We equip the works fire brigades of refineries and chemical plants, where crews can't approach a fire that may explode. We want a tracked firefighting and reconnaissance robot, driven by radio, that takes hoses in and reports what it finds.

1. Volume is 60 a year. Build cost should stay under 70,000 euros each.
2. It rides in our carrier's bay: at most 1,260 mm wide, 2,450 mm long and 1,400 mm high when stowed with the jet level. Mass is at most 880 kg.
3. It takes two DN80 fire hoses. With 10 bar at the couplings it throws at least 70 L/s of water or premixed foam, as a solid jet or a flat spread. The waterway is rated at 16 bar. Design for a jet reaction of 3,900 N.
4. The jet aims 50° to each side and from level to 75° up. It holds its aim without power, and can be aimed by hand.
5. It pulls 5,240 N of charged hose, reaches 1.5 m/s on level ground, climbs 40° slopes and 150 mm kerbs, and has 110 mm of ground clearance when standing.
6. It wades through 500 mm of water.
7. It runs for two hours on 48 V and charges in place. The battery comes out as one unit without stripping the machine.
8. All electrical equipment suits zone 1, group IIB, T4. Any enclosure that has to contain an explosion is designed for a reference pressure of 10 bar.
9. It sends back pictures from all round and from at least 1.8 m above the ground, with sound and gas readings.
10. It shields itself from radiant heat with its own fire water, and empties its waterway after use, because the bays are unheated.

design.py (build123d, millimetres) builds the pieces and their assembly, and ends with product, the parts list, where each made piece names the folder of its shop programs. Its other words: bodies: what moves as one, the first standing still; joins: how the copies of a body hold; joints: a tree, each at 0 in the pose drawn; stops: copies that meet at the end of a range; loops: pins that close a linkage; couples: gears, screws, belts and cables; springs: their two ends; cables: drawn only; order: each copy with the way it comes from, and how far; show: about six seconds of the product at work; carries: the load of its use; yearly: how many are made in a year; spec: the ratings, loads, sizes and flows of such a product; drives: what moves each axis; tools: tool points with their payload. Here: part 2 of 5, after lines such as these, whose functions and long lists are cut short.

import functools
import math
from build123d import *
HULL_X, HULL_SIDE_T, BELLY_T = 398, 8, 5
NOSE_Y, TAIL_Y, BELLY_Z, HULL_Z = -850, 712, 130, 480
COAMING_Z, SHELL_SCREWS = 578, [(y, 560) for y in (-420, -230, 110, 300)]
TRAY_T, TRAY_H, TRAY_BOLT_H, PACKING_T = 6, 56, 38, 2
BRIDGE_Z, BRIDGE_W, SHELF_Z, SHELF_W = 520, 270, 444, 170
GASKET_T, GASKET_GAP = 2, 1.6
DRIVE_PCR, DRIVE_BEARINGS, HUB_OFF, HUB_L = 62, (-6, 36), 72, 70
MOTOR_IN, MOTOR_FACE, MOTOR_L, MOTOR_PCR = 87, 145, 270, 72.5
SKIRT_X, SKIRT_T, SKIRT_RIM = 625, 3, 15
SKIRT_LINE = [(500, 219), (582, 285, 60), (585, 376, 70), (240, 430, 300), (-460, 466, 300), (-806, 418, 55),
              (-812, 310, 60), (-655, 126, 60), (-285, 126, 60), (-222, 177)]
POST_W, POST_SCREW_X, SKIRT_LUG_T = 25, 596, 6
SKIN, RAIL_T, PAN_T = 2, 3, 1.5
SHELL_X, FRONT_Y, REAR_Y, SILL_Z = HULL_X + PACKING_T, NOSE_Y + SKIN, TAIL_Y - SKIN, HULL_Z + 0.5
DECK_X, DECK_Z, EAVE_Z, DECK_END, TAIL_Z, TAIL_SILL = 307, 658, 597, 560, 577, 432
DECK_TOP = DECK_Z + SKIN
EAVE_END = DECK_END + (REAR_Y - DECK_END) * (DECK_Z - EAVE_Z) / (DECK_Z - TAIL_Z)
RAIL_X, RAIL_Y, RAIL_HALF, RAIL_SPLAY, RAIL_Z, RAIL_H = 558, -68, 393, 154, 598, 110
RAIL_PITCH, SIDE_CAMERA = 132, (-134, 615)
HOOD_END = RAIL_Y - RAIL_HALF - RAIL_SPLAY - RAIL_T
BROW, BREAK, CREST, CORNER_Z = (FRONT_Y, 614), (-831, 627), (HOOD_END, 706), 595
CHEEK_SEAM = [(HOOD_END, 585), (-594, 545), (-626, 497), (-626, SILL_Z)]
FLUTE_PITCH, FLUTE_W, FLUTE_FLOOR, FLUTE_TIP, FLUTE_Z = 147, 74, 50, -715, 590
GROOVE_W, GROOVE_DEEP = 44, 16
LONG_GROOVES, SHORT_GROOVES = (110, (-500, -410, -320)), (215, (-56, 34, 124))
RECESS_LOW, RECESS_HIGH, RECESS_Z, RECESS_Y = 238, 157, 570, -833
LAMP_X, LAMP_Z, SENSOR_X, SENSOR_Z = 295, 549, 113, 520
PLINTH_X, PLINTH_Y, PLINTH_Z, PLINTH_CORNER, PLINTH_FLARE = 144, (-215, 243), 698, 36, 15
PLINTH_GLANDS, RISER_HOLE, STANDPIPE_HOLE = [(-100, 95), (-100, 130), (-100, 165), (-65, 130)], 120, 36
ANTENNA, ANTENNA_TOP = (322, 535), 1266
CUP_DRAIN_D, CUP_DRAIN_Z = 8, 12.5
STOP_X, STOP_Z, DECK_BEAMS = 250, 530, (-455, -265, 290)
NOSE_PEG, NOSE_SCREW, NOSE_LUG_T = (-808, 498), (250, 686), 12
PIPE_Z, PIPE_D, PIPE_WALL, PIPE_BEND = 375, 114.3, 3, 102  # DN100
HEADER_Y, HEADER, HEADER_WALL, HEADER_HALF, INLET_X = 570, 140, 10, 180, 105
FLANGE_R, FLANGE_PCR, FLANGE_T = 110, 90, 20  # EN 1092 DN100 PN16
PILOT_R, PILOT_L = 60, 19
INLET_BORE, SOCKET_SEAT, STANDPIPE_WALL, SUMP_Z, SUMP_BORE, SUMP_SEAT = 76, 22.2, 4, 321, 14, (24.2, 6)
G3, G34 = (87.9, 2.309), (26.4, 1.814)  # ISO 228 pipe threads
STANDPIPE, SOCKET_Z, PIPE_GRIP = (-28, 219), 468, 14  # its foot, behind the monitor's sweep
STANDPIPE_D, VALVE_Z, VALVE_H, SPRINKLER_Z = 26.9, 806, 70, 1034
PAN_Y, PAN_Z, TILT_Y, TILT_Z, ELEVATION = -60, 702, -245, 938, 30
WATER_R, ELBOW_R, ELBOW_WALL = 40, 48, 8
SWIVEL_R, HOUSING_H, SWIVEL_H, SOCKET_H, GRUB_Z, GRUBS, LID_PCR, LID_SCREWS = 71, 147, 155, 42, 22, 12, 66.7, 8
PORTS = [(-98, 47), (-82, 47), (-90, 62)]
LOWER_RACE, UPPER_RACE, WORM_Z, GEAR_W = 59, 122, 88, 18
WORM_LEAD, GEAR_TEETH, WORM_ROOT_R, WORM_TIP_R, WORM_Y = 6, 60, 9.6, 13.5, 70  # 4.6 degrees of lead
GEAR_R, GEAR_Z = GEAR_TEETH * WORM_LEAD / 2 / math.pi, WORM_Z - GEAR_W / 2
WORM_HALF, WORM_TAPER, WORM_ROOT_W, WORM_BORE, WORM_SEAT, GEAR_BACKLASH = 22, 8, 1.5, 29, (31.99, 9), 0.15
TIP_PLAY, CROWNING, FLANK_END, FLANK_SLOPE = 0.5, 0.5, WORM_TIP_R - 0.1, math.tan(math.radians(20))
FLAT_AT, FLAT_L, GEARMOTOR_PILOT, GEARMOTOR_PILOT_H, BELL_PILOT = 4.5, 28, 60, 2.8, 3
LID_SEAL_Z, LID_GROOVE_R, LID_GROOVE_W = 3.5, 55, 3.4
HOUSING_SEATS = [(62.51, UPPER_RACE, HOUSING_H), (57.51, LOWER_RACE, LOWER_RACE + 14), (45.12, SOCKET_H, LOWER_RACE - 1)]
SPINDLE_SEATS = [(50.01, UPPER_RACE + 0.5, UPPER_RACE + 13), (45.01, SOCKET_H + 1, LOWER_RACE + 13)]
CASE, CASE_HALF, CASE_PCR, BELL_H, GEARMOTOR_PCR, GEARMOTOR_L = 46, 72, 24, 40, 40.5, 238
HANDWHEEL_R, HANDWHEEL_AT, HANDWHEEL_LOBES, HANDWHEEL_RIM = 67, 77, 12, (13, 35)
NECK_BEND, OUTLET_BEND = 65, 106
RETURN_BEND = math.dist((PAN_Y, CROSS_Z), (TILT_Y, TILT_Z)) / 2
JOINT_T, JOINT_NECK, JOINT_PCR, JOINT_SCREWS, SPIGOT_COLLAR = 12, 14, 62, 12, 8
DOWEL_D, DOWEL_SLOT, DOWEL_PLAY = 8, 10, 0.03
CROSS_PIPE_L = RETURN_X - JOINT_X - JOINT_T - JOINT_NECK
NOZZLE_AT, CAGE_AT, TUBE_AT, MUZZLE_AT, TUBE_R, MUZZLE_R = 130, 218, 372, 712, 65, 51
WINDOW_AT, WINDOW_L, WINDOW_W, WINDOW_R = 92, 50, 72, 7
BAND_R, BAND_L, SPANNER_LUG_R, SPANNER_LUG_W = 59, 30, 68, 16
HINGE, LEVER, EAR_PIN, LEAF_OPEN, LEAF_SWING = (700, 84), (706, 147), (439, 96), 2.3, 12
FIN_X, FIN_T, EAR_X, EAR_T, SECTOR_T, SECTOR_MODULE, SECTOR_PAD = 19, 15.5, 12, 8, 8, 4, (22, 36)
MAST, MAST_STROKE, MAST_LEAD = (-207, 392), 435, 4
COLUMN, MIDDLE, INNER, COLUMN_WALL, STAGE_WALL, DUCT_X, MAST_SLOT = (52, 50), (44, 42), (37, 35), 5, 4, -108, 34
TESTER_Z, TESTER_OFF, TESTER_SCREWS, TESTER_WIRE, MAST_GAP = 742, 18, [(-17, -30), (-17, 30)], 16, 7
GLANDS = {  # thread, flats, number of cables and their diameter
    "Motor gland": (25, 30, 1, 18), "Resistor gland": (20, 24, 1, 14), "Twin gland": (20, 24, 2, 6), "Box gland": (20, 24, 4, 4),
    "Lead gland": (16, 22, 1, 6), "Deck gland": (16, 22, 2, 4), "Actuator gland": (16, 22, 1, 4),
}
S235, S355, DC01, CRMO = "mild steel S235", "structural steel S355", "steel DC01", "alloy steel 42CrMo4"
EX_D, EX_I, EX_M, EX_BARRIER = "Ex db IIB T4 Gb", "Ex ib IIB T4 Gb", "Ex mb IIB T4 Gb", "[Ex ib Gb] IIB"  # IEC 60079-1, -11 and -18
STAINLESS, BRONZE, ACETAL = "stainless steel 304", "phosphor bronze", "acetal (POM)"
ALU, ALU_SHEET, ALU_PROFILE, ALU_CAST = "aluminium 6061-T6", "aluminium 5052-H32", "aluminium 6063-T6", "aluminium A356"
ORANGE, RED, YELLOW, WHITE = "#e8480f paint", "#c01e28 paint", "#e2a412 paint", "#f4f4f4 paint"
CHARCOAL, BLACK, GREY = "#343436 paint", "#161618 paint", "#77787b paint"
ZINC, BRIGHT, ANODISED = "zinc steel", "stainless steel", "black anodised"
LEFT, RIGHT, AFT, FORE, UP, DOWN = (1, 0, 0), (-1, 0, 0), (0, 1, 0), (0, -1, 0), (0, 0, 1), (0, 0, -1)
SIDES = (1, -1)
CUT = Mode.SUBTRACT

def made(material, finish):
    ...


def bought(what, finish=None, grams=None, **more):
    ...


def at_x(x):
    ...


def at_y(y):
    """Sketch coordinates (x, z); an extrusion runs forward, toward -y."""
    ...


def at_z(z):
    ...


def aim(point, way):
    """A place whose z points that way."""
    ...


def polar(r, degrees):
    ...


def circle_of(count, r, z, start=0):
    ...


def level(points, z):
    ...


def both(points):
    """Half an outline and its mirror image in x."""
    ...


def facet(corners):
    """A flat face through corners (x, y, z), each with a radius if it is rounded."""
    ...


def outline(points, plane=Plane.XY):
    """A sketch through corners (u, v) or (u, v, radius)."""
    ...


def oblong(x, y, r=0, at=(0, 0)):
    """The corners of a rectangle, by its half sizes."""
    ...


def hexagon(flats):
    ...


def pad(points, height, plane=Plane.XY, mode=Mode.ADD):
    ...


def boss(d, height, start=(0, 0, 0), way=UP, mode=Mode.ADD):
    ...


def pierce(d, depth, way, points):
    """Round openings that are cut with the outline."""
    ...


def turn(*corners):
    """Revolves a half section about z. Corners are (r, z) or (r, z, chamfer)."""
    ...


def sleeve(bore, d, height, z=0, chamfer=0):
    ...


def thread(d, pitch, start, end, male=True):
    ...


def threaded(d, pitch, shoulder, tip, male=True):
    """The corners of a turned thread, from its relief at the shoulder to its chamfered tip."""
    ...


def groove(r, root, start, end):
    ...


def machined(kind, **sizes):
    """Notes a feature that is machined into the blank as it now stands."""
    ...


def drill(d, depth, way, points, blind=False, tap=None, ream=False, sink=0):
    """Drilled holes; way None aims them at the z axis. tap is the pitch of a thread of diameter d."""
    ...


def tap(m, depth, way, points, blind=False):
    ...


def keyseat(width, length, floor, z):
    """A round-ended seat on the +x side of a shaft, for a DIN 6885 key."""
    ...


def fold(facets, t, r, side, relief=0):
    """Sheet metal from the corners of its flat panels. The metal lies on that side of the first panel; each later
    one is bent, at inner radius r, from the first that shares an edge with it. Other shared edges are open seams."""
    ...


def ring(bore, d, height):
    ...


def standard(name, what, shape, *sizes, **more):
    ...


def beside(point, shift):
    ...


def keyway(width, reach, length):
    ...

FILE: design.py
def face_groove(bore, z, way=DOWN):
    """The milled groove of an O-ring of 2.5 cord in a flat face."""
    machined("face groove", r=bore / 2 + 1.25, width=3.4, depth=2, z=z, way=way)
    revolve(outline(oblong(1.7, 2, at=(bore / 2 + 1.25, z)), Plane.XZ), Axis.Z, mode=CUT)


@made(S355, BLACK)
def make_bearing_housing():
    inner, outer = DRIVE_BEARINGS[0] + 20, DRIVE_BEARINGS[1]
    with BuildPart() as p:
        turn((39.99, -7.5, 1), (50, -7.5, 1), (50, 0), (79, 0), (79, 14, 1), (50, 14), (50, 68, 1), (39.99, 68, 1),
             (39.99, outer), (36, outer), (36, inner), (39.99, inner))
        face_groove(142, 0, UP)
        drill(12.5, 14, DOWN, circle_of(6, DRIVE_PCR, 14))
    return p.part


# The reducer's output is its z axis, with the flange at z = 0; the motor lies along +x.
REDUCER = "right-angle planetary reducer 20:1, 600 N m, hollow output 40"
TRACK_MOTOR = "flameproof brushless servo motor 48 V 3 kW 3000 rpm, with 24 V 20 N m power-off brake and 2500-line encoder"
INPUT_Z = HULL_SIDE_T - MOTOR_IN


@bought(REDUCER, GREY, 14500)
def make_reducer_case():
    with BuildPart() as p:
        pad(oblong(75, 75, 22), -154)
        boss(124, MOTOR_FACE, (0, 0, INPUT_Z), LEFT)
        pad(oblong(65, 65, 8, (0, INPUT_Z)), -18, at_x(MOTOR_FACE))
        pierce(78, 13, DOWN, [(0, 0, 0)])
        pierce(60.1, 140, DOWN, [(0, 0, 0)])
        pierce(110.2, 12.2, DOWN, [(0, 0, -107.9)])
        pierce(44.1, MOTOR_FACE, LEFT, [(0, 0, INPUT_Z)])
        pierce(70.2, 12.2, LEFT, [(79.9, 0, INPUT_Z)])
        pierce(110.05, 6, RIGHT, [(MOTOR_FACE, 0, INPUT_Z)])
        tap(12, 24, DOWN, circle_of(6, DRIVE_PCR, 0))
        tap(8, 18, RIGHT, [(MOTOR_FACE, y, INPUT_Z + z) for y, z, _ in circle_of(4, MOTOR_PCR, 0, 45)])
    return p.part


@bought(REDUCER, "steel", 3000)
def make_reducer_output():
    with BuildPart() as p:
        turn((20, -14, 1), (30, -14), (30, -108), (55, -108), (55, -120), (30, -120), (30, -139), (20, -139))
        pad(oblong(11.65, 6, at=(11.65, 0)), -139, mode=CUT)
    return p.part


@bought(REDUCER, "steel", 1200)
def make_reducer_input():
    with BuildPart() as p:
        turn((0, 31), (22, 31), (22, 80), (35, 80), (35, 92), (22, 92), (22, MOTOR_FACE - 8), (11, MOTOR_FACE - 8, 1), (11, 88), (0, 88))
        pad(oblong(7, 3, at=(7, 0)), 50, at_z(88), CUT)
    return p.part


@bought(TRACK_MOTOR, BLACK, 12500)
def make_track_motor():
    with BuildPart() as p:
        turn((11.1, 5), (55, 5, 1), (55, 0), (62, 0), (62, -190), (58, -190), (58, -238), (46, -238), (46, -MOTOR_L, 4), (0, -MOTOR_L),
             (0, -230), (11.1, -230), (11.1, -170.1), (35.5, -170.1), (35.5, -29.9), (11.1, -29.9))
        pad(oblong(65, 65, 8), -12)
        pad(oblong(32, 20, 4, (0, 72)), -60, at_z(-125))
        pierce(9, 12, DOWN, circle_of(4, MOTOR_PCR, 0, 45))
    return p.part


@bought(TRACK_MOTOR, "steel", 3500)
def make_track_motor_rotor():
    with BuildPart() as p:
        turn((0, 55), (11, 55, 1), (11, -30), (35, -30), (35, -170), (11, -170), (11, -228), (0, -228))
        pad(oblong(6.75, 3, at=(6.75, 0)), 38, at_z(12))
    return p.part


# ---------------------------------------------------------------- Skirts

def skirt(side):
    """The outer face is x = 0. The band under the crease leans in."""
    crease = [(0, -164, SKIRT_LINE[0][1]), (0, 484, SKIRT_LINE[0][1])]
    with BuildPart() as p:
        fold([[*[(0, *c) for c in SKIRT_LINE[:-1]], (0, -170, SKIRT_LINE[0][1]), *crease],
              [*crease, (-side * 12, 425, 176), (-side * 12, -216, 176)]], SKIRT_T, 3, (-side, 0, 0))
        pierce(9, 2 * SKIRT_T, (-side, 0, 0), [(0, y + s * 3, z + 4.2) for (_, y, z), s in zip(crease, (-1, 1))])
    return p.part


@made(DC01, WHITE)
def make_left_skirt():
    return skirt(1)


@made(DC01, WHITE)
def make_right_skirt():
    return skirt(-1)


@made(S235, WHITE)
def make_skirt_rim():
    with BuildPart() as p:
        with BuildLine() as edge:
            FilletPolyline(*[c[:2] for c in SKIRT_LINE], radius=[c[2] for c in SKIRT_LINE[1:-1]])
        path = edge.wire()
        start = Vector(SKIRT_LINE[0])
        heading = (Vector(SKIRT_LINE[1][:2]) - start).normalized()
        sweep(outline(oblong(SKIRT_T / 2, SKIRT_RIM / 2, at=(SKIRT_T / 2, 0)), Plane(aim(start, heading))), path)
    return p.part


@made(S235, CHARCOAL)
def make_skirt_post():
    with BuildPart() as p:
        pad(oblong(POST_W / 2, POST_W / 2), SKIRT_X - SKIRT_T - HULL_X - 6)
        tap(8, POST_W, FORE, [(0, POST_W / 2, POST_SCREW_X - HULL_X)])
    return p.part


@made(S235, WHITE)
def make_skirt_lug():
    with BuildPart() as p:
        pad(both([(18, -13, 4), (18, SKIRT_X - SKIRT_T - POST_SCREW_X)]), SKIRT_LUG_T)
        pierce(9.5, SKIRT_LUG_T, UP, [(0, 0, 0)])
    return p.part


# ---------------------------------------------------------------- Shell

def cheek(y, z):
    """The point of the nose's bevel at that length and height."""
    return SHELL_X - (z - CORNER_Z - 0.355 * (y - FRONT_Y)) / 0.46, y, z


def on_hood(y):
    return BREAK[1] + (y - BREAK[0]) * (CREST[1] - BREAK[1]) / (CREST[0] - BREAK[0])


def on_bevel(z):
    return DECK_X + (DECK_Z - z) * (SHELL_X - DECK_X) / (DECK_Z - EAVE_Z)


BEVEL_OUT = Vector(DECK_Z - EAVE_Z, 0, SHELL_X - DECK_X).normalized()
GROOVE_Z = DECK_TOP - GROOVE_DEEP


def lead_holes(side):
    """Where the side camera's and the antenna's leads pass the deck's bevel, and the way out."""
    antenna_z = DECK_Z - (ANTENNA[0] - DECK_X) * BEVEL_OUT.X / BEVEL_OUT.Z
    points = [(side * on_bevel(SIDE_CAMERA[1]), *SIDE_CAMERA), (side * ANTENNA[0], ANTENNA[1], antenna_z)]
    return (side * BEVEL_OUT.X, 0, BEVEL_OUT.Z), points


@made(DC01, ORANGE)
def make_deck():
    panels = [both([(DECK_X, HOOD_END, DECK_Z), (DECK_X, DECK_END, DECK_Z)])]
    wall = [(HOOD_END, EAVE_Z), *CHEEK_SEAM, (250, SILL_Z), (320, TAIL_SILL), (REAR_Y, TAIL_SILL), (REAR_Y, TAIL_Z), (EAVE_END, EAVE_Z)]
    for s in SIDES:
        panels.append([(s * DECK_X, HOOD_END, DECK_Z), (s * DECK_X, DECK_END, DECK_Z), (s * SHELL_X, EAVE_END, EAVE_Z), (s * SHELL_X, HOOD_END, EAVE_Z)])
        panels.append([(s * SHELL_X, *c) for c in wall])
    lip = [Vector(on_bevel(GROOVE_Z), 0, GROOVE_Z) + BEVEL_OUT * d for d in (-5, 30)]
    with BuildPart() as p:
        fold(panels, SKIN, 2, UP)
        extrude([outline([(s * x, lip[0].Z), *[(s * c.X, c.Z) for c in lip], (s * x, lip[1].Z)], at_y(y))
                 for x, rows in (LONG_GROOVES, SHORT_GROOVES) for y in rows for s in SIDES], GROOVE_W / 2, both=True, mode=CUT)
        pad(oblong(125, 195, 30, (0, 45)), SKIN, at_z(DECK_Z), CUT)
        pad([(MAST[0] + x, MAST[1] + s * (COLUMN[1] + MAST_GAP)) for x, s in ((COLUMN[0] + MAST_GAP, -1), (COLUMN[0] + MAST_GAP, 1), (-80, 1), (-80, -1))], SKIN, at_z(DECK_Z), CUT)
        edge = [Vector(-MAST[0] - DUCT_X + MAST_GAP, 0, DECK_Z - (-MAST[0] - DUCT_X + MAST_GAP - DECK_X) * BEVEL_OUT.X / BEVEL_OUT.Z) + BEVEL_OUT * d for d in (-5, 20)]
        extrude(outline([(MAST[0], edge[0].Z), *[(-c.X, c.Z) for c in edge], (MAST[0], edge[1].Z)], at_y(MAST[1])), COLUMN[1] + MAST_GAP, both=True, mode=CUT)
        pierce(9, 2 * SHELL_X + 10, LEFT, [(-SHELL_X - 5, *c) for c in SHELL_SCREWS])
        for s in SIDES:
            drill(14, 2 * SKIN, *lead_holes(s))
    return p.part


@made(DC01, ORANGE)
def make_deck_beam():
    with BuildPart() as p:
        pad(both([(on_bevel(DECK_Z - 30) - 0.2, DECK_Z - 40), (on_bevel(DECK_Z - 30) - 0.2, DECK_Z - 30), (DECK_X - 0.2, DECK_Z, 5)]), RAIL_T, at_y(0))
    return p.part


def groove_pan(start):
    top = DECK_Z - 0.1
    floor = [(start, -GROOVE_W / 2, GROOVE_Z), (on_bevel(GROOVE_Z) - 0.2, -GROOVE_W / 2, GROOVE_Z),
             (on_bevel(GROOVE_Z) - 0.2, GROOVE_W / 2, GROOVE_Z), (start, GROOVE_W / 2, GROOVE_Z)]
    walls = [[a, b, (DECK_X - 0.3, a[1], top), (start, a[1], top)] for a, b in (floor[:2], floor[:1:-1])]
    with BuildPart() as p:
        fold([floor, *walls, [floor[0], floor[3], walls[1][3], walls[0][3]]], PAN_T, PAN_T, DOWN)
    return p.part


@made(DC01, ORANGE)
def make_long_groove():
    return groove_pan(LONG_GROOVES[0])


@made(DC01, ORANGE)
def make_short_groove():
    return groove_pan(SHORT_GROOVES[0])


def cut_flutes():
    slope = math.degrees(math.atan2(CREST[1] - BREAK[1], CREST[0] - BREAK[0]))
    tip, neck = (FLUTE_TIP, on_hood(FLUTE_TIP)), BROW[1] - 3
    for x in (-FLUTE_PITCH, 0, FLUTE_PITCH):
        pad([beside(tip, polar(9, slope + 90)), beside(tip, polar(9, slope - 90)), (BREAK[0], neck), (NOSE_Y - 5, neck), (NOSE_Y - 5, tip[1])],
            FLUTE_W, at_x(x - FLUTE_W / 2), CUT)
        pad([(x + u, z) for u, z in both([(FLUTE_FLOOR / 2, FLUTE_Z), (FLUTE_W / 2, neck)])], SKIN, at_y(FRONT_Y), CUT)


@made(DC01, ORANGE)
def make_hood():
    with BuildPart() as p:
        add(Solid.extrude(top := facet(both([cheek(*BREAK), cheek(*CREST)])), top.normal_at() * math.copysign(SKIN, top.normal_at().Z)))
        cut_flutes()
    return p.part


@made(DC01, ORANGE)
def make_nose_plate():
    front = [(RECESS_HIGH, FRONT_Y, RECESS_Z), (RECESS_LOW, FRONT_Y, SILL_Z), (SHELL_X, FRONT_Y, SILL_Z), cheek(FRONT_Y, CORNER_Z), cheek(*BROW)]
    with BuildPart() as p:
        fold([both(front), both([cheek(*BROW), cheek(*BREAK)])], SKIN, 2, FORE)
        cut_flutes()
        pierce(80.5, SKIN, FORE, [(s * LAMP_X, FRONT_Y, LAMP_Z) for s in SIDES])
    return p.part


@made(DC01, ORANGE)
def make_hood_flute():
    tip = Vector(FLUTE_W / 2, FLUTE_TIP, on_hood(FLUTE_TIP) - 0.2)
    low, high = Vector(FLUTE_FLOOR / 2, FRONT_Y + 0.2, FLUTE_Z), Vector(FLUTE_W / 2, BREAK[0], BREAK[1] - 0.3)
    normal = (low - tip).cross(high - tip)
    brow = Vector(low.X - normal.Z * (BROW[1] - 0.5 - low.Z) / normal.X, low.Y, BROW[1] - 0.5)
    start, rise = tip + (low - tip) * 0.15, tip + (high - tip) * 0.17
    with BuildPart() as p:
        fold([both([tuple(tip), tuple(start), tuple(low)]), *[[(s * c.X, c.Y, c.Z) for c in (start, low, brow, high, rise)] for s in SIDES]], PAN_T, PAN_T, DOWN)
    return p.part


@made(DC01, ORANGE)
def make_sensor_recess():
    back = both([(RECESS_LOW - 30, RECESS_Y, SILL_Z + 7), (RECESS_HIGH - 10, RECESS_Y, RECESS_Z - 10)])
    mouth = []
    for (x, _, z), (x0, _, z0), z1 in ((back[0], back[1], SILL_Z + 2.5), (back[1], back[0], RECESS_Z)):
        mouth.append((x + (z1 - z) * (x0 - x) / (z0 - z) + 21, FRONT_Y + 0.1, z1))
    mouth = both(mouth)
    with BuildPart() as p:
        fold([back, *[[back[k - 1], back[k], mouth[k], mouth[k - 1]] for k in range(4)]], SKIN, 2, AFT, relief=1)
        pierce(16.5, SKIN, AFT, [(x, RECESS_Y, SENSOR_Z) for x in (-SENSOR_X, 0, SENSOR_X)])
    return p.part


def nose_cheek(side):
    eave = (SHELL_X, HOOD_END, CORNER_Z + 0.355 * (HOOD_END - FRONT_Y))
    wall = [(SHELL_X, FRONT_Y, SILL_Z), cheek(FRONT_Y, CORNER_Z), eave, *[(SHELL_X, y - 0.8, z) for y, z in CHEEK_SEAM]]
    bevel = [cheek(FRONT_Y, CORNER_Z), eave, cheek(*CREST), cheek(*BREAK), cheek(*BROW)]
    with BuildPart() as p:
        fold([[(side * x, y, z) for x, y, z in panel] for panel in (wall, bevel)], SKIN, 2, (side, 0, 0))
    return p.part


@made(DC01, ORANGE)
def make_left_cheek():
    return nose_cheek(1)


@made(DC01, ORANGE)
def make_right_cheek():
    return nose_cheek(-1)


@made(S235, ORANGE)
def make_nose_hook():
    y, z = NOSE_PEG
    with BuildPart() as p:
        pad([(v, z + u, *r) for u, v, *r in both([(16, FRONT_Y), (16, y + 20, 2), (10, y + 20), (6.8, y + 8), (6.8, y - 9, 4)])], 5)
    return p.part


@made(S235, ORANGE)
def make_nose_lug():
    with BuildPart() as p:
        pad(both([(20, -14, 3), (20, on_hood(HOOD_END - NOSE_LUG_T) - NOSE_SCREW[1])]), NOSE_LUG_T)
        tap(8, NOSE_LUG_T, UP, [(0, 0, 0)])
    return p.part


@made(DC01, ORANGE)
def make_tail():
    with BuildPart() as p:
        fold([both([(DECK_X, DECK_END, DECK_Z), (SHELL_X, EAVE_END, EAVE_Z), (SHELL_X, REAR_Y, TAIL_Z)]),
              both([(SHELL_X, REAR_Y, TAIL_Z), (SHELL_X, REAR_Y, SILL_Z)])], SKIN, 2, UP)
        pierce(16.5, SKIN, AFT, [(0, REAR_Y, STOP_Z)])
        pierce(30.5, SKIN, AFT, [(STOP_X, REAR_Y, STOP_Z)])
    return p.part


@made(DC01, ORANGE)
def make_plinth():
    def octagon(out, z):
        cut = PLINTH_CORNER + out * (2 - math.sqrt(2))
        x, front, rear = PLINTH_X + out, PLINTH_Y[0] - out, PLINTH_Y[1] + out
        return both([(x - cut, front, z), (x, front + cut, z), (x, rear - cut, z), (x - cut, rear, z)])
    top, foot = octagon(0, PLINTH_Z), octagon(PLINTH_FLARE, DECK_TOP)
    with BuildPart() as p:
        fold([top, *[[top[k - 1], top[k], foot[k], foot[k - 1]] for k in range(8)]], SKIN, 2, UP, relief=1)
        pierce(RISER_HOLE, SKIN, UP, [(0, PAN_Y, PLINTH_Z)])
        pierce(STANDPIPE_HOLE, SKIN, UP, [(*STANDPIPE, PLINTH_Z)])
        pierce(16.5, SKIN, UP, level(PLINTH_GLANDS, PLINTH_Z))
    return p.part


RAIL_PLAN = [(SHELL_X + SKIN, -RAIL_HALF - RAIL_SPLAY), (RAIL_X, -RAIL_HALF), (RAIL_X, RAIL_HALF), (SHELL_X + SKIN, RAIL_HALF + RAIL_SPLAY)]


def side_rail(camera_y):
    front, middle, rear = ([(*a, 0), (*b, 0), (*b, RAIL_H), (*a, RAIL_H)] for a, b in zip(RAIL_PLAN, RAIL_PLAN[1:]))
    window = [(-30, 45, 2), (30, 45, 2), (30, 60, 2), (0, 96, 2), (-30, 60, 2)]
    with BuildPart() as p:
        fold([middle, front, rear], RAIL_T, 3, LEFT)
        for (a, b, *_), count, pitch in ((front, 2, 86), (middle, 6, RAIL_PITCH), (rear, 2, 86)):
            along = (Vector(b) - Vector(a)).normalized()
            places = [(Vector(a) + Vector(b)) / 2 + along * pitch * (k - (count - 1) / 2) for k in range(count)]
            extrude([outline(window, Plane(c, x_dir=along, z_dir=along.cross(Vector(UP)))) for c in places], 2 * RAIL_T, both=True, mode=CUT)
        pierce(16.5, RAIL_T, LEFT, [(RAIL_X, camera_y, SIDE_CAMERA[1] - RAIL_Z)])
    return p.part


@made(DC01, ORANGE)
def make_left_rail():
    return side_rail(SIDE_CAMERA[0] - RAIL_Y)


@made(DC01, ORANGE)
def make_right_rail():
    return side_rail(RAIL_Y - SIDE_CAMERA[0])


@made(DC01, ORANGE)
def make_side_tray():
    with BuildPart() as p:
        pad([RAIL_PLAN[0], (*RAIL_PLAN[1], 5), (*RAIL_PLAN[2], 5), RAIL_PLAN[3]], RAIL_T)
        with BuildSketch():
            with Locations(*[(RAIL_X - 28, s * y) for s in SIDES for y in (170, 250, 330)]):
                SlotOverall(48, 22, rotation=90)
        extrude(amount=RAIL_T, mode=CUT)
    return p.part


def cross_rail():
    pad(both([(DECK_X + 0.8, DECK_TOP), (SHELL_X + SKIN, EAVE_Z + 1.2), (SHELL_X + SKIN, RAIL_Z + RAIL_H)]), RAIL_T, at_y(0))


@made(DC01, ORANGE)
def make_front_rail():
    with BuildPart() as p:
        cross_rail()
        pierce(9.5, RAIL_T, FORE, [(s * NOSE_SCREW[0], 0, NOSE_SCREW[1]) for s in SIDES])
    return p.part


@made(DC01, ORANGE)
def make_rear_rail():
    with BuildPart() as p:
        cross_rail()
    return p.part


@made(S235, ORANGE)
def make_antenna_cup():
    with BuildPart() as p:
        turn((0, 0), (30, 0, 0.5), (30, 48, 0.5), (27, 48, 0.5), (27, 8), (0, 8))
        drill(16, 8, UP, [(0, 0, 0)], tap=1.5)
        drill(CUP_DRAIN_D, 4, FORE, [(0, 30, CUP_DRAIN_Z)])  # it drains aft
    return p.part


# ---------------------------------------------------------------- Fittings of hull and shell

@bought("whip antenna with loading coil and sealed 50 ohm base, M16", "chrome", 140)
def make_antenna():
    top = ANTENNA_TOP - DECK_TOP - 8
    with BuildPart() as p:
        turn((0, -8), (8, -8), (8, 0), (13, 0), (13, 20), (5, 34), (2.2, 36), (2.2, 255), (5, 258), (5, 298), (1.8, 301), (1.5, top), (0, top))
        thread(16, 1.5, 0, -8)
    return p.part


@bought("flameproof LED lamp 24 V 15 W, five lenses, M80 body", "#d9dbde paint", 520)
def make_lamp():
    with BuildPart() as p:
        turn((0, -52), (34, -52, 4), (34, -24), (40, -24), (40, 0), (48, 0), (48, 4, 1.5), (40, 4), (37, -4), (0, -4))
        thread(80, 2, 0, -24)
        with Locations((0, 0, -9), *circle_of(4, 23, -9, 45)):
            Sphere(11)
    return p.part


def ring_nut(d, pitch, outside, height=6):
    with BuildPart() as p:
        sleeve(d, outside, height)
        thread(d, pitch, 0, height, male=False)
        with PolarLocations(outside / 2, 4):
            Box(4, 5, 2 * height, mode=CUT)
    return p.part


@bought("self-locking flange nut DIN 6926 M10", ZINC, 16)
def make_damper_nut():
    with BuildPart() as p:
        turn((5, 0), (10.9, 0), (10.9, 1.5), (7.5, 3), (7.5, 13.5, 1), (5, 13.5))
        pad(hexagon(15), 10)
        boss(10, 13.5, mode=CUT)
        thread(10, 1.5, 0, 13.5, male=False)
    return p.part


@bought("cable grommet 8 x 14 for 2 mm sheet", "black rubber", 1, material="rubber EPDM")
def make_grommet():
    with BuildPart() as p:
        turn((4, -2), (9, -2, 0.8), (9, 0), (7, 0), (7, SKIN), (7.8, SKIN), (6.6, SKIN + 2), (4, SKIN + 2))
    return p.part


def pipe_grommet(pipe, hole):
    """A grommet for the plinth, whose soft lip follows a pipe that stands off centre."""
    lip, r = pipe / 2 - 0.4, hole / 2
    with BuildPart() as p:
        turn((lip, -1), (r - 2, -1), (r - 2, -3), (r + 3, -3), (r + 3, 0), (r, 0), (r, SKIN), (r + 1, SKIN), (r - 0.5, SKIN + 1.5), (lip, SKIN + 1.5))
    return p.part


for unit, pipe, hole, grams in (("Riser grommet", 108, RISER_HOLE, 14), ("Standpipe grommet", STANDPIPE_D, STANDPIPE_HOLE, 4)):
    standard(unit, f"pipe grommet {pipe} x {hole} for 2 mm sheet", pipe_grommet, pipe, hole, finish="black rubber", material="rubber EPDM", grams=grams)
standard("Cable bush", "rubber cable bush 5 x 10 x 15", ring, 5, 10.2, 15, finish="black rubber", material="rubber EPDM", grams=1)
standard("Axle nut", "self-locking slotted nut GUK M20x1", ring_nut, 20, 1, 32, 9.6, finish=ZINC, grams=26)
standard("Shaft nut", "self-locking slotted nut GUK M50x1.5", ring_nut, 50, 1.5, 70, 14, finish=ZINC, grams=160)
standard("Lamp nut", "slotted ring nut M80x2", ring_nut, 80, 2, 94, finish=ZINC, grams=80)
standard("Spring nut", "slotted ring nut M36x1.5", ring_nut, 36, 1.5, 54, finish=ZINC, grams=55)
standard("Switch nut", "slotted ring nut M30x1.5", ring_nut, 30, 1.5, 42, finish=ZINC, grams=25)


def panel_body(d, length):
    """The corners of a threaded body behind a panel."""
    thread(d, 1.5, 0, -length)
    return [(0, -length), (d / 2, -length, 1), (d / 2, 0)]

@bought(f"intrinsically safe infrared camera 1080p 12 V 2 W, {EX_I}, IP68, M16 body", BLACK, 70)
def make_camera():
    with BuildPart() as p:
        turn(*panel_body(16, 22), (17, 0), (17, 9, 2), (11, 9), (10, 7), (0, 7))
        add(Solid.make_sphere(11, at_z(1), angle1=0))
    return p.part


@bought(f"intrinsically safe ultrasonic range sensor 12 V 0.5 W, {EX_I}, 0.2 to 4 m, M16 body", BRIGHT, 90)
def make_range_sensor():
    with BuildPart() as p:
        turn(*panel_body(16, 26), (13, 0), (13, 10, 1), (0, 10))
        pad([c[::-1] for c in hexagon(34)], 9)
    return p.part


@bought("flameproof emergency stop button, two break contacts 24 V 6 A, M30", "red plastic", 180)
def make_stop_button():
    with BuildPart() as p:
        turn(*panel_body(30, 45), (21, 0), (21, 8, 1), (11, 8), (11, 18), (22, 18), (22, 30, 5), (0, 30))
    return p.part


@bought("flameproof battery isolator switch 48 V 400 A, M30", "red plastic", 420)
def make_isolator():
    with BuildPart() as p:
        turn(*panel_body(30, 50), (28, 0), (28, 14, 2), (0, 14))
        pad(oblong(26, 6, 4), 34)
    return p.part


@bought(f"flameproof capped charging socket 48 V 40 A, {EX_D}, M30", BLACK, 160)
def make_charge_socket():
    with BuildPart() as p:
        turn(*panel_body(30, 36), (23, 0), (23, 5), (20, 5), (20, 26, 2), (0, 26))
    return p.part


def gland_holes(piece):
    *_, count, d = GLANDS[piece]
    return [c[:2] for c in circle_of(count, (d + 1) / 2 / math.sin(math.pi / count) if count > 1 else 0, 0, 45 * (count > 2))]


def gland(piece):
    """Its insert has one hole for each cable, and the room behind the insert is potted."""
    m, flats, _, d = GLANDS[piece]
    length = 18 if m > 16 else 13
    with BuildPart() as p:
        turn(*panel_body(m, length), (0.45 * flats, 0), (0.45 * flats, 24, 3), (0, 24))
        pad(hexagon(flats), 4)
        pad(hexagon(flats), 11, at_z(8))
        pierce(d + 0.2, 24 + length, UP, level(gland_holes(piece), -length))
    return p.part


for unit, (m, flats, count, d) in GLANDS.items():
    standard(unit, f"flameproof barrier cable gland M{m}x1.5, long thread, with an insert for {count} x {d} mm", gland, unit,
             finish="nickel" if m > 16 else BLACK, grams={16: 45, 20: 70, 25: 110}[m])


def battery_socket():
    with BuildPart() as p:
        turn(*panel_body(25, 18), (15, 0), (15, 22, 1), (0, 22))
        thread(30, 2, 8, 22)
        pad(hexagon(36), 6)
    return p.part


def battery_plug():
    """An elbow plug, held by its coupling nut. Its lead leaves along +y."""
    with BuildPart() as p:
        turn((15, 6, 1), (20, 6), (20, 26), (17, 26), (17, 60, 3), (0, 60), (0, 22.5), (15, 22.5))
        thread(30, 2, 6, 22, male=False)
        boss(26, PLUG_OUTLET[0], (0, 0, PLUG_OUTLET[1]), AFT)
    return p.part


PLUG_OUTLET = (32, 44)
for unit, rating in (("Power", "one pole, 400 A"), ("Pilot", "four poles, 50 A")):
    standard(f"{unit} socket", f"flameproof keyed socket M25x1.5, {rating}", battery_socket, finish="nickel", grams=150)
    standard(f"{unit} plug", f"flameproof keyed elbow plug, {rating}", battery_plug, finish="nickel", grams=240)


# ---------------------------------------------------------------- Waterway

@made(STAINLESS, BRIGHT)
def make_header():
    half = HEADER / 2
    with BuildPart() as p:
        pad(oblong(half, half, 1.5 * HEADER_WALL), 2 * HEADER_HALF, at_x(-HEADER_HALF))
        pad(oblong(half - HEADER_WALL, half - HEADER_WALL, HEADER_WALL / 2), 2 * HEADER_HALF, at_x(-HEADER_HALF), CUT)
        pierce(PIPE_D - 2 * PIPE_WALL, HEADER_WALL, AFT, [(0, -half, 0)])
        pierce(INLET_BORE, HEADER_WALL, FORE, [(s * INLET_X, half, 0) for s in SIDES])
        drill(SUMP_BORE, 2 * HEADER_WALL, FORE, [(0, half, SUMP_Z - PIPE_Z)])  # through the inner corner, and 1 under the floor
        pierce(*SUMP_SEAT, FORE, [(0, half, SUMP_Z - PIPE_Z)])
    return p.part


@made(STAINLESS, BRIGHT)
def make_header_cap():
    with BuildPart() as p:
        pad(oblong(HEADER / 2 - 4, HEADER / 2 - 4, 11), HEADER_WALL)
    return p.part


NIPPLE_L = TAIL_Y - BELLY_T - GASKET_GAP - HEADER_Y - HEADER / 2


@made(STAINLESS, BRIGHT)
def make_inlet_nipple():
    with BuildPart() as p:
        turn((INLET_BORE / 2, 0), (50, 0, 2), (50, NIPPLE_L, 0.5), (G3[0] / 2, NIPPLE_L), (G3[0] / 2, NIPPLE_L + 37, 1.6), (INLET_BORE / 2, NIPPLE_L + 37, 1))
        thread(*G3, NIPPLE_L + 5, NIPPLE_L + 37)
    return p.part


@made(STAINLESS, BRIGHT)
def make_drain_nipple():
    """It leads from the lowest point of the waterway out through the transom."""
    r, end = G34[0] / 2, NIPPLE_L + GASKET_GAP + BELLY_T + PIPE_GRIP
    with BuildPart() as p:
        turn((SUMP_BORE / 2, -SUMP_SEAT[1]), (12, -SUMP_SEAT[1], 0.5), (12, NIPPLE_L - 16), (19, NIPPLE_L - 16, 0.5), (19, NIPPLE_L, 0.5), (r, NIPPLE_L), (r, end, 1.3), (SUMP_BORE / 2, end))
        thread(*G34, NIPPLE_L + 5, end)
    return p.part


@bought("automatic drain valve G3/4, 1.6 MPa, opens below 0.05 MPa", "brass", 210)
def make_frost_drain():
    with BuildPart() as p:
        turn((0, 0), (19, 0), (19, 3), (16, 3), (16, 48, 2), (7, 48), (7, 36), (0, 36))
        pad(hexagon(34), 16, at_z(3))
        drill(G34[0], PIPE_GRIP + 3, UP, [(0, 0, 0)], tap=G34[1])
    return p.part


def gasket(bore, d):
    with BuildPart() as p:
        sleeve(bore, d, GASKET_T)
    return p.part


@made("rubber EPDM", "black rubber")
def make_inlet_gasket():
    return gasket(G3[0], 102)


@made("rubber EPDM", "black rubber")
def make_drain_gasket():
    return gasket(G34[0], 38)


@made("rubber EPDM", "black rubber")
def make_coupling_gasket():
    return gasket(INLET_BORE, G3[0])


@bought("DN80 check valve with hose coupling, on a swivelling G3 nut, 1.6 MPa, with an automatic drain at its lowest point that opens below 0.05 MPa", "aluminium", 2750)
def make_hose_inlet():
    with BuildPart() as p:
        turn((G3[0] / 2, 0), (54, 0), (54, 34), (60, 42), (60, 92), (50, 100), (50, 112), (63, 112), (63, 146, 2), (38, 146), (38, 100),
             (52, 88), (52, 46), (38, 32), (G3[0] / 2, 32))
        thread(*G3, 0, 32, male=False)
        boss(20, 24, (0, -54, 67), FORE)  # the drain, which is turned to the bottom
        pierce(8, 12, FORE, [(0, -50, 67)])
        pierce(8, 10, AFT, [(0, -78, 67)])
        with Locations((0, 0, 154)), PolarLocations(54, 2):
            Box(9, 28, 16)
    return p.part


@made(STAINLESS, BRIGHT)
def make_main_pipe():
    start = PAN_Y + PIPE_BEND
    with BuildPart() as p:
        boss(PIPE_D, HEADER_Y - HEADER / 2 - start, way=AFT)
        boss(PIPE_D - 2 * PIPE_WALL, HEADER_Y, way=AFT, mode=CUT)
        pierce(SOCKET_SEAT, PIPE_D, UP, [(STANDPIPE[0], STANDPIPE[1] - start, 0)])
    return p.part


def pipe_bend(bend, r, angle, mode=Mode.ADD):
    revolve(Face(Wire.make_circle(r, Plane.XZ.shift_origin((bend, 0, 0)))), Axis.Z, angle, mode=mode)


@bought("butt-weld elbow EN 10253 DN100, 114.3 x 3, R102", BRIGHT, 1330, material=STAINLESS)
def make_riser_elbow():
    with BuildPart() as p:
        pipe_bend(PIPE_BEND, PIPE_D / 2, 90)
        pipe_bend(PIPE_BEND, PIPE_D / 2 - PIPE_WALL, 90, CUT)
    return p.part


@made(STAINLESS, BRIGHT)
def make_pipe_flange():
    neck, bore = PIPE_Z + PIPE_BEND - BRIDGE_Z, PIPE_D / 2 - PIPE_WALL
    with BuildPart() as p:
        turn((bore, neck), (PIPE_D / 2, neck), (PIPE_D / 2, neck + 8), (66, -FLANGE_T), (FLANGE_R, -FLANGE_T, 1), (FLANGE_R, 0, 1),
             (PILOT_R + 1, 0), (PILOT_R, -3), (PILOT_R, TRAY_T - PILOT_L - 1.5), (bore, TRAY_T - PILOT_L - 1.5))
        drill(18, FLANGE_T, DOWN, circle_of(8, FLANGE_PCR, 0, 22.5))
    return p.part


@made(STAINLESS, BRIGHT)
def make_monitor_flange():
    """Its pilot passes the bridge and seals in the pipe flange's bore."""
    r = PILOT_R - 0.05
    with BuildPart() as p:
        turn((PIPE_D / 2 - PIPE_WALL, -PILOT_L), (r, -PILOT_L, 1), *groove(r, PILOT_R - 2, 3.3 - PILOT_L, 6.7 - PILOT_L), (r, 0),
             (FLANGE_R, 0, 1), (FLANGE_R, FLANGE_T, 1), (WATER_R, FLANGE_T), (WATER_R, FLANGE_T - 2))
        drill(18, FLANGE_T, DOWN, circle_of(8, FLANGE_PCR, FLANGE_T, 22.5))
    return p.part


def spigot(*below):
    """The end that a swivel's housing is pushed onto, with grooves for its set screws and its O-ring."""
    turn(*below, (54, 0, 0.5), (50.95, 0), *groove(50.95, 46, GRUB_Z - 4.1, GRUB_Z + 4.1)[:3], (49.95, GRUB_Z + 4.1), *groove(49.95, 48, 32.3, 35.7),
         (49.95, SOCKET_H - 0.5, 1), (WATER_R, SOCKET_H - 0.5))


@made(STAINLESS, BRIGHT)
def make_riser():
    foot = BRIDGE_Z + TRAY_T + FLANGE_T - PAN_Z
    with BuildPart() as p:
        spigot((WATER_R, foot), (50, foot, 2), (50, -16), (54, -12))
    return p.part


@made(STAINLESS, BRIGHT)
def make_spray_socket():
    with BuildPart() as p:
        turn((8, -57), (11, -57, 0.5), (11, -36), (18, -36, 1), (18, 0, 1), (8, 0))
        drill(G34[0], PIPE_GRIP + 3, DOWN, [(0, 0, 0)], blind=True, tap=G34[1])
    return p.part


def standpipe(length):
    r, bore = G34[0] / 2, G34[0] / 2 - STANDPIPE_WALL
    with BuildPart() as p:
        turn((bore, -PIPE_GRIP), (r, -PIPE_GRIP, 1.3), *groove(r, STANDPIPE_D / 2, 4, length - 4), (r, length + PIPE_GRIP, 1.3), (bore, length + PIPE_GRIP))
        thread(*G34, 4, -PIPE_GRIP)
        thread(*G34, length - 4, length + PIPE_GRIP)
    return p.part


@made(STAINLESS, BLACK)
def make_lower_standpipe():
    return standpipe(VALVE_Z - SOCKET_Z)


@made(STAINLESS, BLACK)
def make_upper_standpipe():
    return standpipe(SPRINKLER_Z - VALVE_Z - VALVE_H)


@bought("flameproof assisted-lift solenoid valve G3/4 with strainer, opens without pressure, 24 V 10 W, 1.6 MPa", BLACK, 750)
def make_spray_valve():
    with BuildPart() as p:
        boss(34, VALVE_H)
        for z in (0, VALVE_H - 20):
            pad(hexagon(34.5), 20, at_z(z))
        boss(26, 36, (0, 0, VALVE_H / 2), AFT)
        boss(42, 42, (0, 30, VALVE_H / 2), AFT)
        boss(19, VALVE_H, mode=CUT)
        for z, way in ((0, UP), (VALVE_H, DOWN)):
            drill(G34[0], PIPE_GRIP + 3, way, [(0, 0, z)], tap=G34[1])
    return p.part


CURTAINS = {"Outer fan nozzle": 75, "Middle fan nozzle": 55, "Inner fan nozzle": 30}  # degrees from straight down
ROSE_Z, ROSE_TOP, ROSE_LID, FAN_PCR = 68, 98, (29.5, 6), 24.5


@made("brass C360", BLACK)
def make_sprinkler():
    """Its chamber feeds nine fan nozzles. Three at a time close a cone of water: over the deck, over rails and tracks, and round the robot."""
    r, t = ROSE_LID
    with BuildPart() as p:
        turn((0, 0), (22, 0, 5), (22, 20), (23.5, 20), (23.5, 24), (22, 24), (22, 54), (17, 54), (17, ROSE_Z), (32, ROSE_Z, 1), (32, ROSE_TOP, 1),
             (r, ROSE_TOP, 0.3), (r, ROSE_TOP - t), (r - 1, ROSE_TOP - t), (r - 1, ROSE_Z + 8), (0, ROSE_Z + 8))
        drill(G34[0], PIPE_GRIP + 3, UP, [(0, 0, 0)], blind=True, tap=G34[1])
        drill(18, ROSE_Z + 8, UP, [(0, 0, 0)])
        tap(6, 8, DOWN, circle_of(3 * len(CURTAINS), FAN_PCR, ROSE_Z + 8))
    return p.part


@made("brass C360", BLACK)
def make_sprinkler_lid():
    with BuildPart() as p:
        turn((0, -ROSE_LID[1]), (ROSE_LID[0] - 0.05, -ROSE_LID[1], 0.3), (ROSE_LID[0] - 0.05, 0, 0.3), (0, 0))
    return p.part


def fan_nozzle(angle):
    """Its jet strikes a sloping tongue, and leaves toward +x as a flat fan."""
    with BuildPart() as p:
        turn((0, -5), (3, -5, 0.5), (3, 0), (3.8, 0), (3.8, 8, 0.3), (0, 8))
        thread(6, 1, 0, -5)
        pad(hexagon(8), 2.5)
        pad([(-1.2, 3), (9, 3), beside((-1.2, 4), polar(11, 90 - angle)), (-1.2, 4)], 10, at_y(5), CUT)
        pierce(2, 8.5, UP, [(0, 0, -5)])
    return p.part


for unit, angle in CURTAINS.items():
    standard(unit, f"tongue-type spray nozzle M6, fan of 140 degrees turned by {angle}, 7 L/min at 1 MPa", fan_nozzle, angle, finish=BRIGHT, material=STAINLESS, grams=3)


# ---------------------------------------------------------------- Swivel, the same for pan and tilt

@made(STAINLESS, RED)
def make_swivel_housing():
    """Its socket is stepped: the spigot's O-ring passes the set screws' holes untouched, and is squeezed by the cone behind them."""
    upper, lower, seal = (r for r, *_ in HOUSING_SEATS)
    with BuildPart() as p:
        turn((51, 0, 1), (SWIVEL_R, 0, 1.5), (SWIVEL_R, HOUSING_H, 0.5), (upper, HOUSING_H, 0.5), (upper, UPPER_RACE), (61, UPPER_RACE),
             (61, LOWER_RACE + 14), (lower, LOWER_RACE + 14, 0.7), (lower, LOWER_RACE), (53, LOWER_RACE), (53, LOWER_RACE - 1),
             (seal, LOWER_RACE - 1, 1), (seal, SOCKET_H), (50, SOCKET_H), (50, GRUB_Z + 9), (51, GRUB_Z + 5.5))
        pad(oblong(WORM_BORE / 2, WORM_BORE / 2, at=(WORM_Y, WORM_Z)), 2 * SWIVEL_R, at_x(-SWIVEL_R), CUT)
        tap(4, 10, DOWN, circle_of(LID_SCREWS, LID_PCR, HOUSING_H, 22.5), blind=True)
        tap(8, 22, None, circle_of(GRUBS, SWIVEL_R, GRUB_Z))
        tap(6, 7, None, [(*polar(SWIVEL_R, a), z) for a, z in PORTS], blind=True)
    return p.part


@made(STAINLESS, RED)
def make_swivel_lid():
    """The O-ring in its bore keeps the spray out of the crossed rollers and the worm's grease."""
    top = SWIVEL_H - HOUSING_H - 1
    with BuildPart() as p:
        turn((57.5, UPPER_RACE + 13 - HOUSING_H), (62.45, UPPER_RACE + 13 - HOUSING_H, 0.7), (62.45, 0), (SWIVEL_R, 0, 0.5), (SWIVEL_R, top, 0.5),
             (53.3, top), *groove(53.3, LID_GROOVE_R, LID_SEAL_Z + LID_GROOVE_W / 2, LID_SEAL_Z - LID_GROOVE_W / 2), (53.3, 0), (57.5, 0))
        drill(4.5, top, DOWN, circle_of(LID_SCREWS, LID_PCR, top, 22.5))
    return p.part


@made(STAINLESS, RED)
def make_spindle():
    (upper, *_), (lower, nose, _) = SPINDLE_SEATS
    with BuildPart() as p:
        turn((WATER_R, nose), (lower, nose, 1), *groove(lower, 43.1, 48.3, 51.7), (lower, LOWER_RACE + 13), (47.47, LOWER_RACE + 13, 0.5),
             *groove(47.47, 45.75, GEAR_Z - 3.1, GEAR_Z), (47.47, UPPER_RACE + 0.5), (upper, UPPER_RACE + 0.5, 0.5), (upper, UPPER_RACE + 13),
             (52.2, UPPER_RACE + 13), (53, UPPER_RACE + 15.5), (53, SWIVEL_H, 0.5), (WATER_R, SWIVEL_H))
        keyseat(8, 32, 44.4, GEAR_Z + 22)
    return p.part


def wheel_flank(r, z, side):
    """Where the worm's flank at radius r touches the wheel, z off its middle, in the gap on +y. Side 0 is the gap's middle.
    The throat is that of a worm larger by CROWNING, so that the teeth don't bear on their ends."""
    wrap, screw = math.asin(z / (r + CROWNING)), WORM_LEAD / 2 / math.pi
    x = side * ((WORM_LEAD - WORM_ROOT_W + GEAR_BACKLASH) / 2 - (r - WORM_ROOT_R) * FLANK_SLOPE) - screw * wrap
    y = WORM_Y + CROWNING - (r + CROWNING) * math.cos(wrap)
    touch = side and (GEAR_R - y) / (side * FLANK_SLOPE * math.cos(wrap) - screw * math.sin(wrap) / (r + CROWNING))
    return Vector(touch, y, GEAR_W / 2 + z).rotate(Axis.Z, math.degrees((touch - x) / GEAR_R))


def wheel_root(z):
    """The fully rounded root between two flanks."""
    return Edge.make_three_point_arc(wheel_flank(FLANK_END, z, -1), wheel_flank(WORM_TIP_R + TIP_PLAY, z, 0), wheel_flank(FLANK_END, z, 1))


@made(BRONZE, "bronze")
def make_worm_wheel():
    """Its teeth are throated: they wrap the worm and bear along lines, with about 350 MPa at the rated torque."""
    height, tip = UPPER_RACE - GEAR_Z, WORM_Y - WORM_ROOT_R - TIP_PLAY

    def section(z):
        shallow = math.hypot(WORM_ROOT_R + CROWNING, 0.95 * z) - CROWNING
        rise, fall = ([wheel_flank(r, z, side) for r in (FLANK_END, (FLANK_END + shallow) / 2, shallow)] for side in SIDES)
        return Wire([Edge.make_three_point_arc(*rise), Edge.make_line(rise[-1], fall[-1]), Edge.make_three_point_arc(*fall[::-1]), wheel_root(z)])

    gap = Solid.make_loft([section((GEAR_W + 0.4) * k / 6) for k in range(-3, 4)])
    with BuildPart() as p:
        turn((47.5, 0, 0.5), (tip, 0), (tip, GEAR_W), (53, GEAR_W), (53, height), (47.5, height, 0.5))
        with PolarLocations(0, GEAR_TEETH):
            add(gap, mode=CUT)
        keyway(8, 49.6, height)
    return p.part


@made("stainless steel 420", BRIGHT)
def make_worm():
    """Its thread runs out on a cone at each end, which leaves it a blunt ridge."""
    tip, root, seat = WORM_TIP_R, WORM_ROOT_R, CASE_HALF - 9
    drive, hand = -CASE_HALF - BELL_H - 24, HANDWHEEL_AT + 19
    flank = WORM_ROOT_W / 2 + (tip + 0.3 - root) * FLANK_SLOPE
    gap = outline([(root, -WORM_ROOT_W / 2), (tip + 0.3, -flank), (tip + 0.3, flank), (root, WORM_ROOT_W / 2)], Plane.XZ)
    one_turn = Solid.sweep(gap, Wire([Edge.make_helix(WORM_LEAD, WORM_LEAD, (tip + root) / 2)]), is_frenet=True)
    with BuildPart() as p:
        turn((0, drive), (5.98, drive, 0.5), (5.98, -CASE_HALF - 1), (7.5, -CASE_HALF - 1, 0.5), (7.5, BELL_PILOT - seat), (9, BELL_PILOT - seat), (9, -WORM_HALF),
             (tip, WORM_TAPER - WORM_HALF), (tip, WORM_HALF - WORM_TAPER), (9, WORM_HALF), (9, seat), (7.5, seat), (7.5, HANDWHEEL_AT, 0.5), (5.98, HANDWHEEL_AT),
             (5.98, hand, 0.5), (0, hand))
        for k in range(-4, 4):
            add(Pos(0, 0, k * WORM_LEAD) * one_turn, mode=CUT)
        pad(oblong(3, 6, at=(FLAT_AT + 3, 0)), FLAT_L, at_z(drive), CUT)
        drill(4, 12, RIGHT, [(6, 0, HANDWHEEL_AT + 6)], ream=True)
    return p.part


@made(STAINLESS, RED)
def make_worm_case():
    with BuildPart() as p:
        Box(2 * CASE_HALF, CASE, CASE)
        boss(2 * SWIVEL_R + 0.1, CASE, (0, -WORM_Y, -CASE / 2), mode=CUT)
        pierce(WORM_BORE, 2 * CASE_HALF, LEFT, [(-CASE_HALF, 0, 0)])
        for s in SIDES:
            pierce(WORM_SEAT[0], WORM_SEAT[1] + BELL_PILOT * (s < 0), (-s, 0, 0), [(s * CASE_HALF, 0, 0)])
            tap(4, 10, (-s, 0, 0), [(s * CASE_HALF, y, z) for y, z, _ in circle_of(4, CASE_PCR, 0, 45)], blind=True)
    return p.part


@made(STAINLESS, RED)
def make_worm_cover():
    with BuildPart() as p:
        pad(oblong(CASE / 2, CASE / 2, 3), 4)
        pierce(23, 4, UP, [(0, 0, 0)])
        pierce(4.5, 4, UP, circle_of(4, CASE_PCR, 0, 45))
    return p.part


@made(ALU, BLACK)
def make_motor_bell():
    """Its pilot enters the seat of the worm's bearing, which centres the motor on the worm."""
    pilot = WORM_SEAT[0] / 2 - 0.01
    with BuildPart() as p:
        turn((12, -BELL_PILOT), (pilot, -BELL_PILOT, 0.5), (pilot, 0), (33, 0, 1),
             (33, 12), (45, 24), (45, BELL_H, 0.5), (30, BELL_H, 0.5), (30, 8), (12, 8))
        drill(4.5, 8, UP, circle_of(4, CASE_PCR, 0, 45))
        tap(4, 10, DOWN, circle_of(4, GEARMOTOR_PCR, BELL_H, 45), blind=True)
    return p.part


def gearmotor():
    with BuildPart() as p:
        turn((10.05, GEARMOTOR_PILOT_H), (29.95, GEARMOTOR_PILOT_H, 0.5), (29.95, 0), (45, 0), (45, -8, 0.5), (36, -8), *groove(36, 35, -70, -72),
             (36, -GEARMOTOR_L + 8), (33, -GEARMOTOR_L + 2), (27, -GEARMOTOR_L), (0, -GEARMOTOR_L), (0, -40.1), (16.1, -40.1), (16.1, -31.9), (10.05, -31.9))
        pierce(4.5, 8, DOWN, circle_of(4, GEARMOTOR_PCR, 0, 45))
    return p.part


def gearmotor_output():
    """A hollow shaft with a flat in its bore."""
    with BuildPart() as p:
        turn((6, 2), (10, 2), (10, -32), (16, -32), (16, -40), (0, -40), (0, -26), (6, -26))
        pad(oblong(1.5, 5, at=(6.03, 0)), 27, at_z(-26))
    return p.part


SWIVEL_MOTOR = "flameproof DC servo gear motor 24 V 2.9 A, 65 rpm, 6.5 N m, with multi-turn absolute encoder"
MAST_MOTOR = "flameproof DC servo gear motor 24 V 2.9 A, 200 rpm, 2.1 N m, with multi-turn absolute encoder"
for unit, rating in (("Swivel motor", SWIVEL_MOTOR), ("Mast motor", MAST_MOTOR)):
    standard(unit, rating, gearmotor, finish=BLACK, grams=2300)
    standard(f"{unit} output", rating, gearmotor_output, finish="steel", grams=110)
standard("Handwheel pin", "ISO2338 4x28", lambda: Solid.make_cylinder(2, 28))


@made(ALU, YELLOW)
def make_handwheel():
    back, face = HANDWHEEL_RIM
    with BuildPart() as p:
        turn((6, 0, 0.5), (14, 0, 0.5), (14, back), (HANDWHEEL_R, back, 2), (HANDWHEEL_R, face, 2), (52, face), (6, 21))
        pierce(22, 40, UP, circle_of(HANDWHEEL_LOBES, HANDWHEEL_R + 3, 0))
        drill(4, 28, RIGHT, [(14, 0, 6)], ream=True)
    return p.part


# ---------------------------------------------------------------- Monitor

BENDS = {"neck": (NECK_BEND, 90, 112), "return": (RETURN_BEND, 180, 122), "outlet": (OUTLET_BEND, 90, 0)}
BOSS_D = 46


def cast_bend(bend, angle, boss_top):
    """A cast bend of the waterway, with a blank gauge boss in line with its first end."""
    with BuildPart() as p:
        pipe_bend(bend, ELBOW_R, angle)
        if boss_top:
            boss(BOSS_D, boss_top - 20, (bend, 20, 0), AFT)
        pipe_bend(bend, ELBOW_R - ELBOW_WALL, angle, CUT)
    return p.part


@made(STAINLESS, RED)
def make_neck_elbow():
    return cast_bend(*BENDS["neck"])


@made(STAINLESS, RED)
def make_return_bend():
    return cast_bend(*BENDS["return"])


@made(STAINLESS, RED)
def make_outlet_elbow():
    return cast_bend(*BENDS["outlet"])


EYE_H = 13


@bought("weld-on cable eye, 16 inside", RED, 8, material=STAINLESS)
def make_cable_eye():
    with BuildPart() as p:
        pad(oblong(6, 6, 2), 3)
        with Locations((0, 0, EYE_H)):
            Torus(10, 2, rotation=(90, 0, 0))
    return p.part


def joint_flange():
    turn((WATER_R, 0), (70, 0, 0.5), (70, JOINT_T, 1.5), (ELBOW_R + 2, JOINT_T), (ELBOW_R, JOINT_T + 2),
         (ELBOW_R, JOINT_T + JOINT_NECK, 1), (WATER_R, JOINT_T + JOINT_NECK))


def dowel_holes(count):
    drill(DOWEL_D, JOINT_T, UP, circle_of(count, JOINT_PCR, 0), ream=True)


def dowel_slot():
    """It points at the other dowel: its flanks take the torque, and its length the scatter of the dowels' distance."""
    machined("slot")
    with BuildSketch(mode=Mode.PRIVATE) as slot:
        with Locations((-JOINT_PCR, 0)):
            SlotOverall(DOWEL_SLOT, DOWEL_D + DOWEL_PLAY)
    extrude(slot.sketch, JOINT_T, dir=UP, mode=CUT)


@made(STAINLESS, RED)
def make_neck_flange():
    with BuildPart() as p:
        joint_flange()
        tap(5, JOINT_T, UP, circle_of(JOINT_SCREWS, JOINT_PCR, 0, 15))
        dowel_holes(2)
    return p.part


@made(STAINLESS, RED)
def make_return_flange():
    with BuildPart() as p:
        joint_flange()
        face_groove(104, 0, UP)
        drill(5.5, JOINT_T, UP, circle_of(JOINT_SCREWS, JOINT_PCR, 0, 15))
        dowel_holes(1)
        dowel_slot()
    return p.part


@made(STAINLESS, RED)
def make_cross_pipe():
    with BuildPart() as p:
        sleeve(2 * WATER_R, 2 * ELBOW_R, CROSS_PIPE_L)
    return p.part


@made(STAINLESS, RED)
def make_tilt_spigot():
    with BuildPart() as p:
        spigot((WATER_R, -SPIGOT_COLLAR), (54, -SPIGOT_COLLAR, 2))
    return p.part


@made(STAINLESS, BRIGHT)
def make_outlet_nipple():
    shoulder = NOZZLE_AT - OUTLET_BEND
    with BuildPart() as p:
        turn((WATER_R, 0), (52, 0, 1), (52, shoulder, 0.5), *threaded(96, 2, shoulder, shoulder + 24.4), (WATER_R, shoulder + 24.4))
    return p.part


@made("rubber EPDM", "black rubber")
def make_nozzle_gasket():
    return gasket(81, 96.5)


@made(ALU, GREY)
def make_nozzle():
    """Its coupling band has a lug at each side for the hose spanner."""
    seat = CAGE_AT - NOZZLE_AT
    with BuildPart() as p:
        turn((WATER_R, 26), *threaded(96, 2, 26, 0, male=False), (SPANNER_LUG_R, 0), (SPANNER_LUG_R, BAND_L), (56, BAND_L), (56, 58), (61, 58), (61, seat, 0.5),
             *threaded(116, 2, seat, seat + 24), (50, seat + 24), (50, 150), (31, 212), (25, 212), (25, 196), (WATER_R, 96))
        with BuildSketch(mode=Mode.PRIVATE) as band:
            Circle(BAND_R)
            Rectangle(SPANNER_LUG_W, 3 * SPANNER_LUG_R)
            fillet(band.vertices().sort_by_distance((0, 0, 0))[:4], 6.5)
        extrude(Face(Wire.make_circle(SPANNER_LUG_R + 1)) - band.sketch, BAND_L, dir=UP, mode=CUT)
        tap(5, 7, None, circle_of(2, 56, 44), blind=True)
        tap(6, 13, None, [(-BAND_R, 0, 12)])
    return p.part


@made(ALU, BLACK)
def make_coupling_lug():
    with BuildPart() as p:
        sleeve(5.5, 20, 14, chamfer=1.5)
    return p.part


@made(ALU, RED)
def make_air_cage():
    length = TUBE_AT - CAGE_AT
    with BuildPart() as p:
        turn((TUBE_R - 4, 28), (58, 28), (58, 0, 1.4), (67, 0, 2), (67, 44), (71, 52), (71, length - 30), (73.5, length - 27), (73.5, length - 19),
             (70, length - 15), (TUBE_R, length), (TUBE_R - 4, length))
        thread(116, 2, 28, 0, male=False)
        for plane in (Plane.XZ, Plane.YZ):
            extrude(outline(oblong(WINDOW_W / 2, WINDOW_L / 2, WINDOW_R, (0, WINDOW_AT)), plane), 80, both=True, mode=CUT)
        tap(6, 11, None, circle_of(1, 67, 14, -45))
    return p.part


TAPER_L = MUZZLE_AT - TUBE_AT - 40


@made(ALU, RED)
def make_foam_tube():
    length = MUZZLE_AT - TUBE_AT
    with BuildPart() as p:
        turn((TUBE_R - 4, 0), (TUBE_R, 0), (TUBE_R, 30), (MUZZLE_R, TAPER_L), (MUZZLE_R, length, 0.5), (MUZZLE_R - 5, length), (MUZZLE_R - 5, 180))
    return p.part


@made(ALU, RED)
def make_muzzle_collar():
    half = MUZZLE_AT - HINGE[0]
    with BuildPart() as p:
        with BuildSketch(at_z(-half)) as plan:
            Circle(MUZZLE_R + 6)
            Rectangle(2 * FIN_X - 1, 2 * (HINGE[1] + 12))
            fillet(plan.vertices(), 6.5)
            Circle(MUZZLE_R + 0.1, mode=CUT)
        extrude(amount=2 * half)
        drill(10, 2 * FIN_X - 1, LEFT, [(0.5 - FIN_X, s * HINGE[1], 0) for s in SIDES], ream=True)
    return p.part


@made(ALU, RED)
def make_actuator_ear():
    def on_tube(s):
        r = TUBE_R - (TUBE_R - MUZZLE_R) * max(s - TUBE_AT - 30, 0) / (TAPER_L - 30)
        return s, math.sqrt(r ** 2 - EAR_X ** 2) + 0.05
    with BuildPart() as p:
        pad([on_tube(TUBE_AT + 2), on_tube(TUBE_AT + 30), on_tube(468), (EAR_PIN[0] + 6, EAR_PIN[1] + 21, 12)], EAR_T)
        drill(10, EAR_T, DOWN, [(*EAR_PIN, EAR_T)], ream=True)
    return p.part
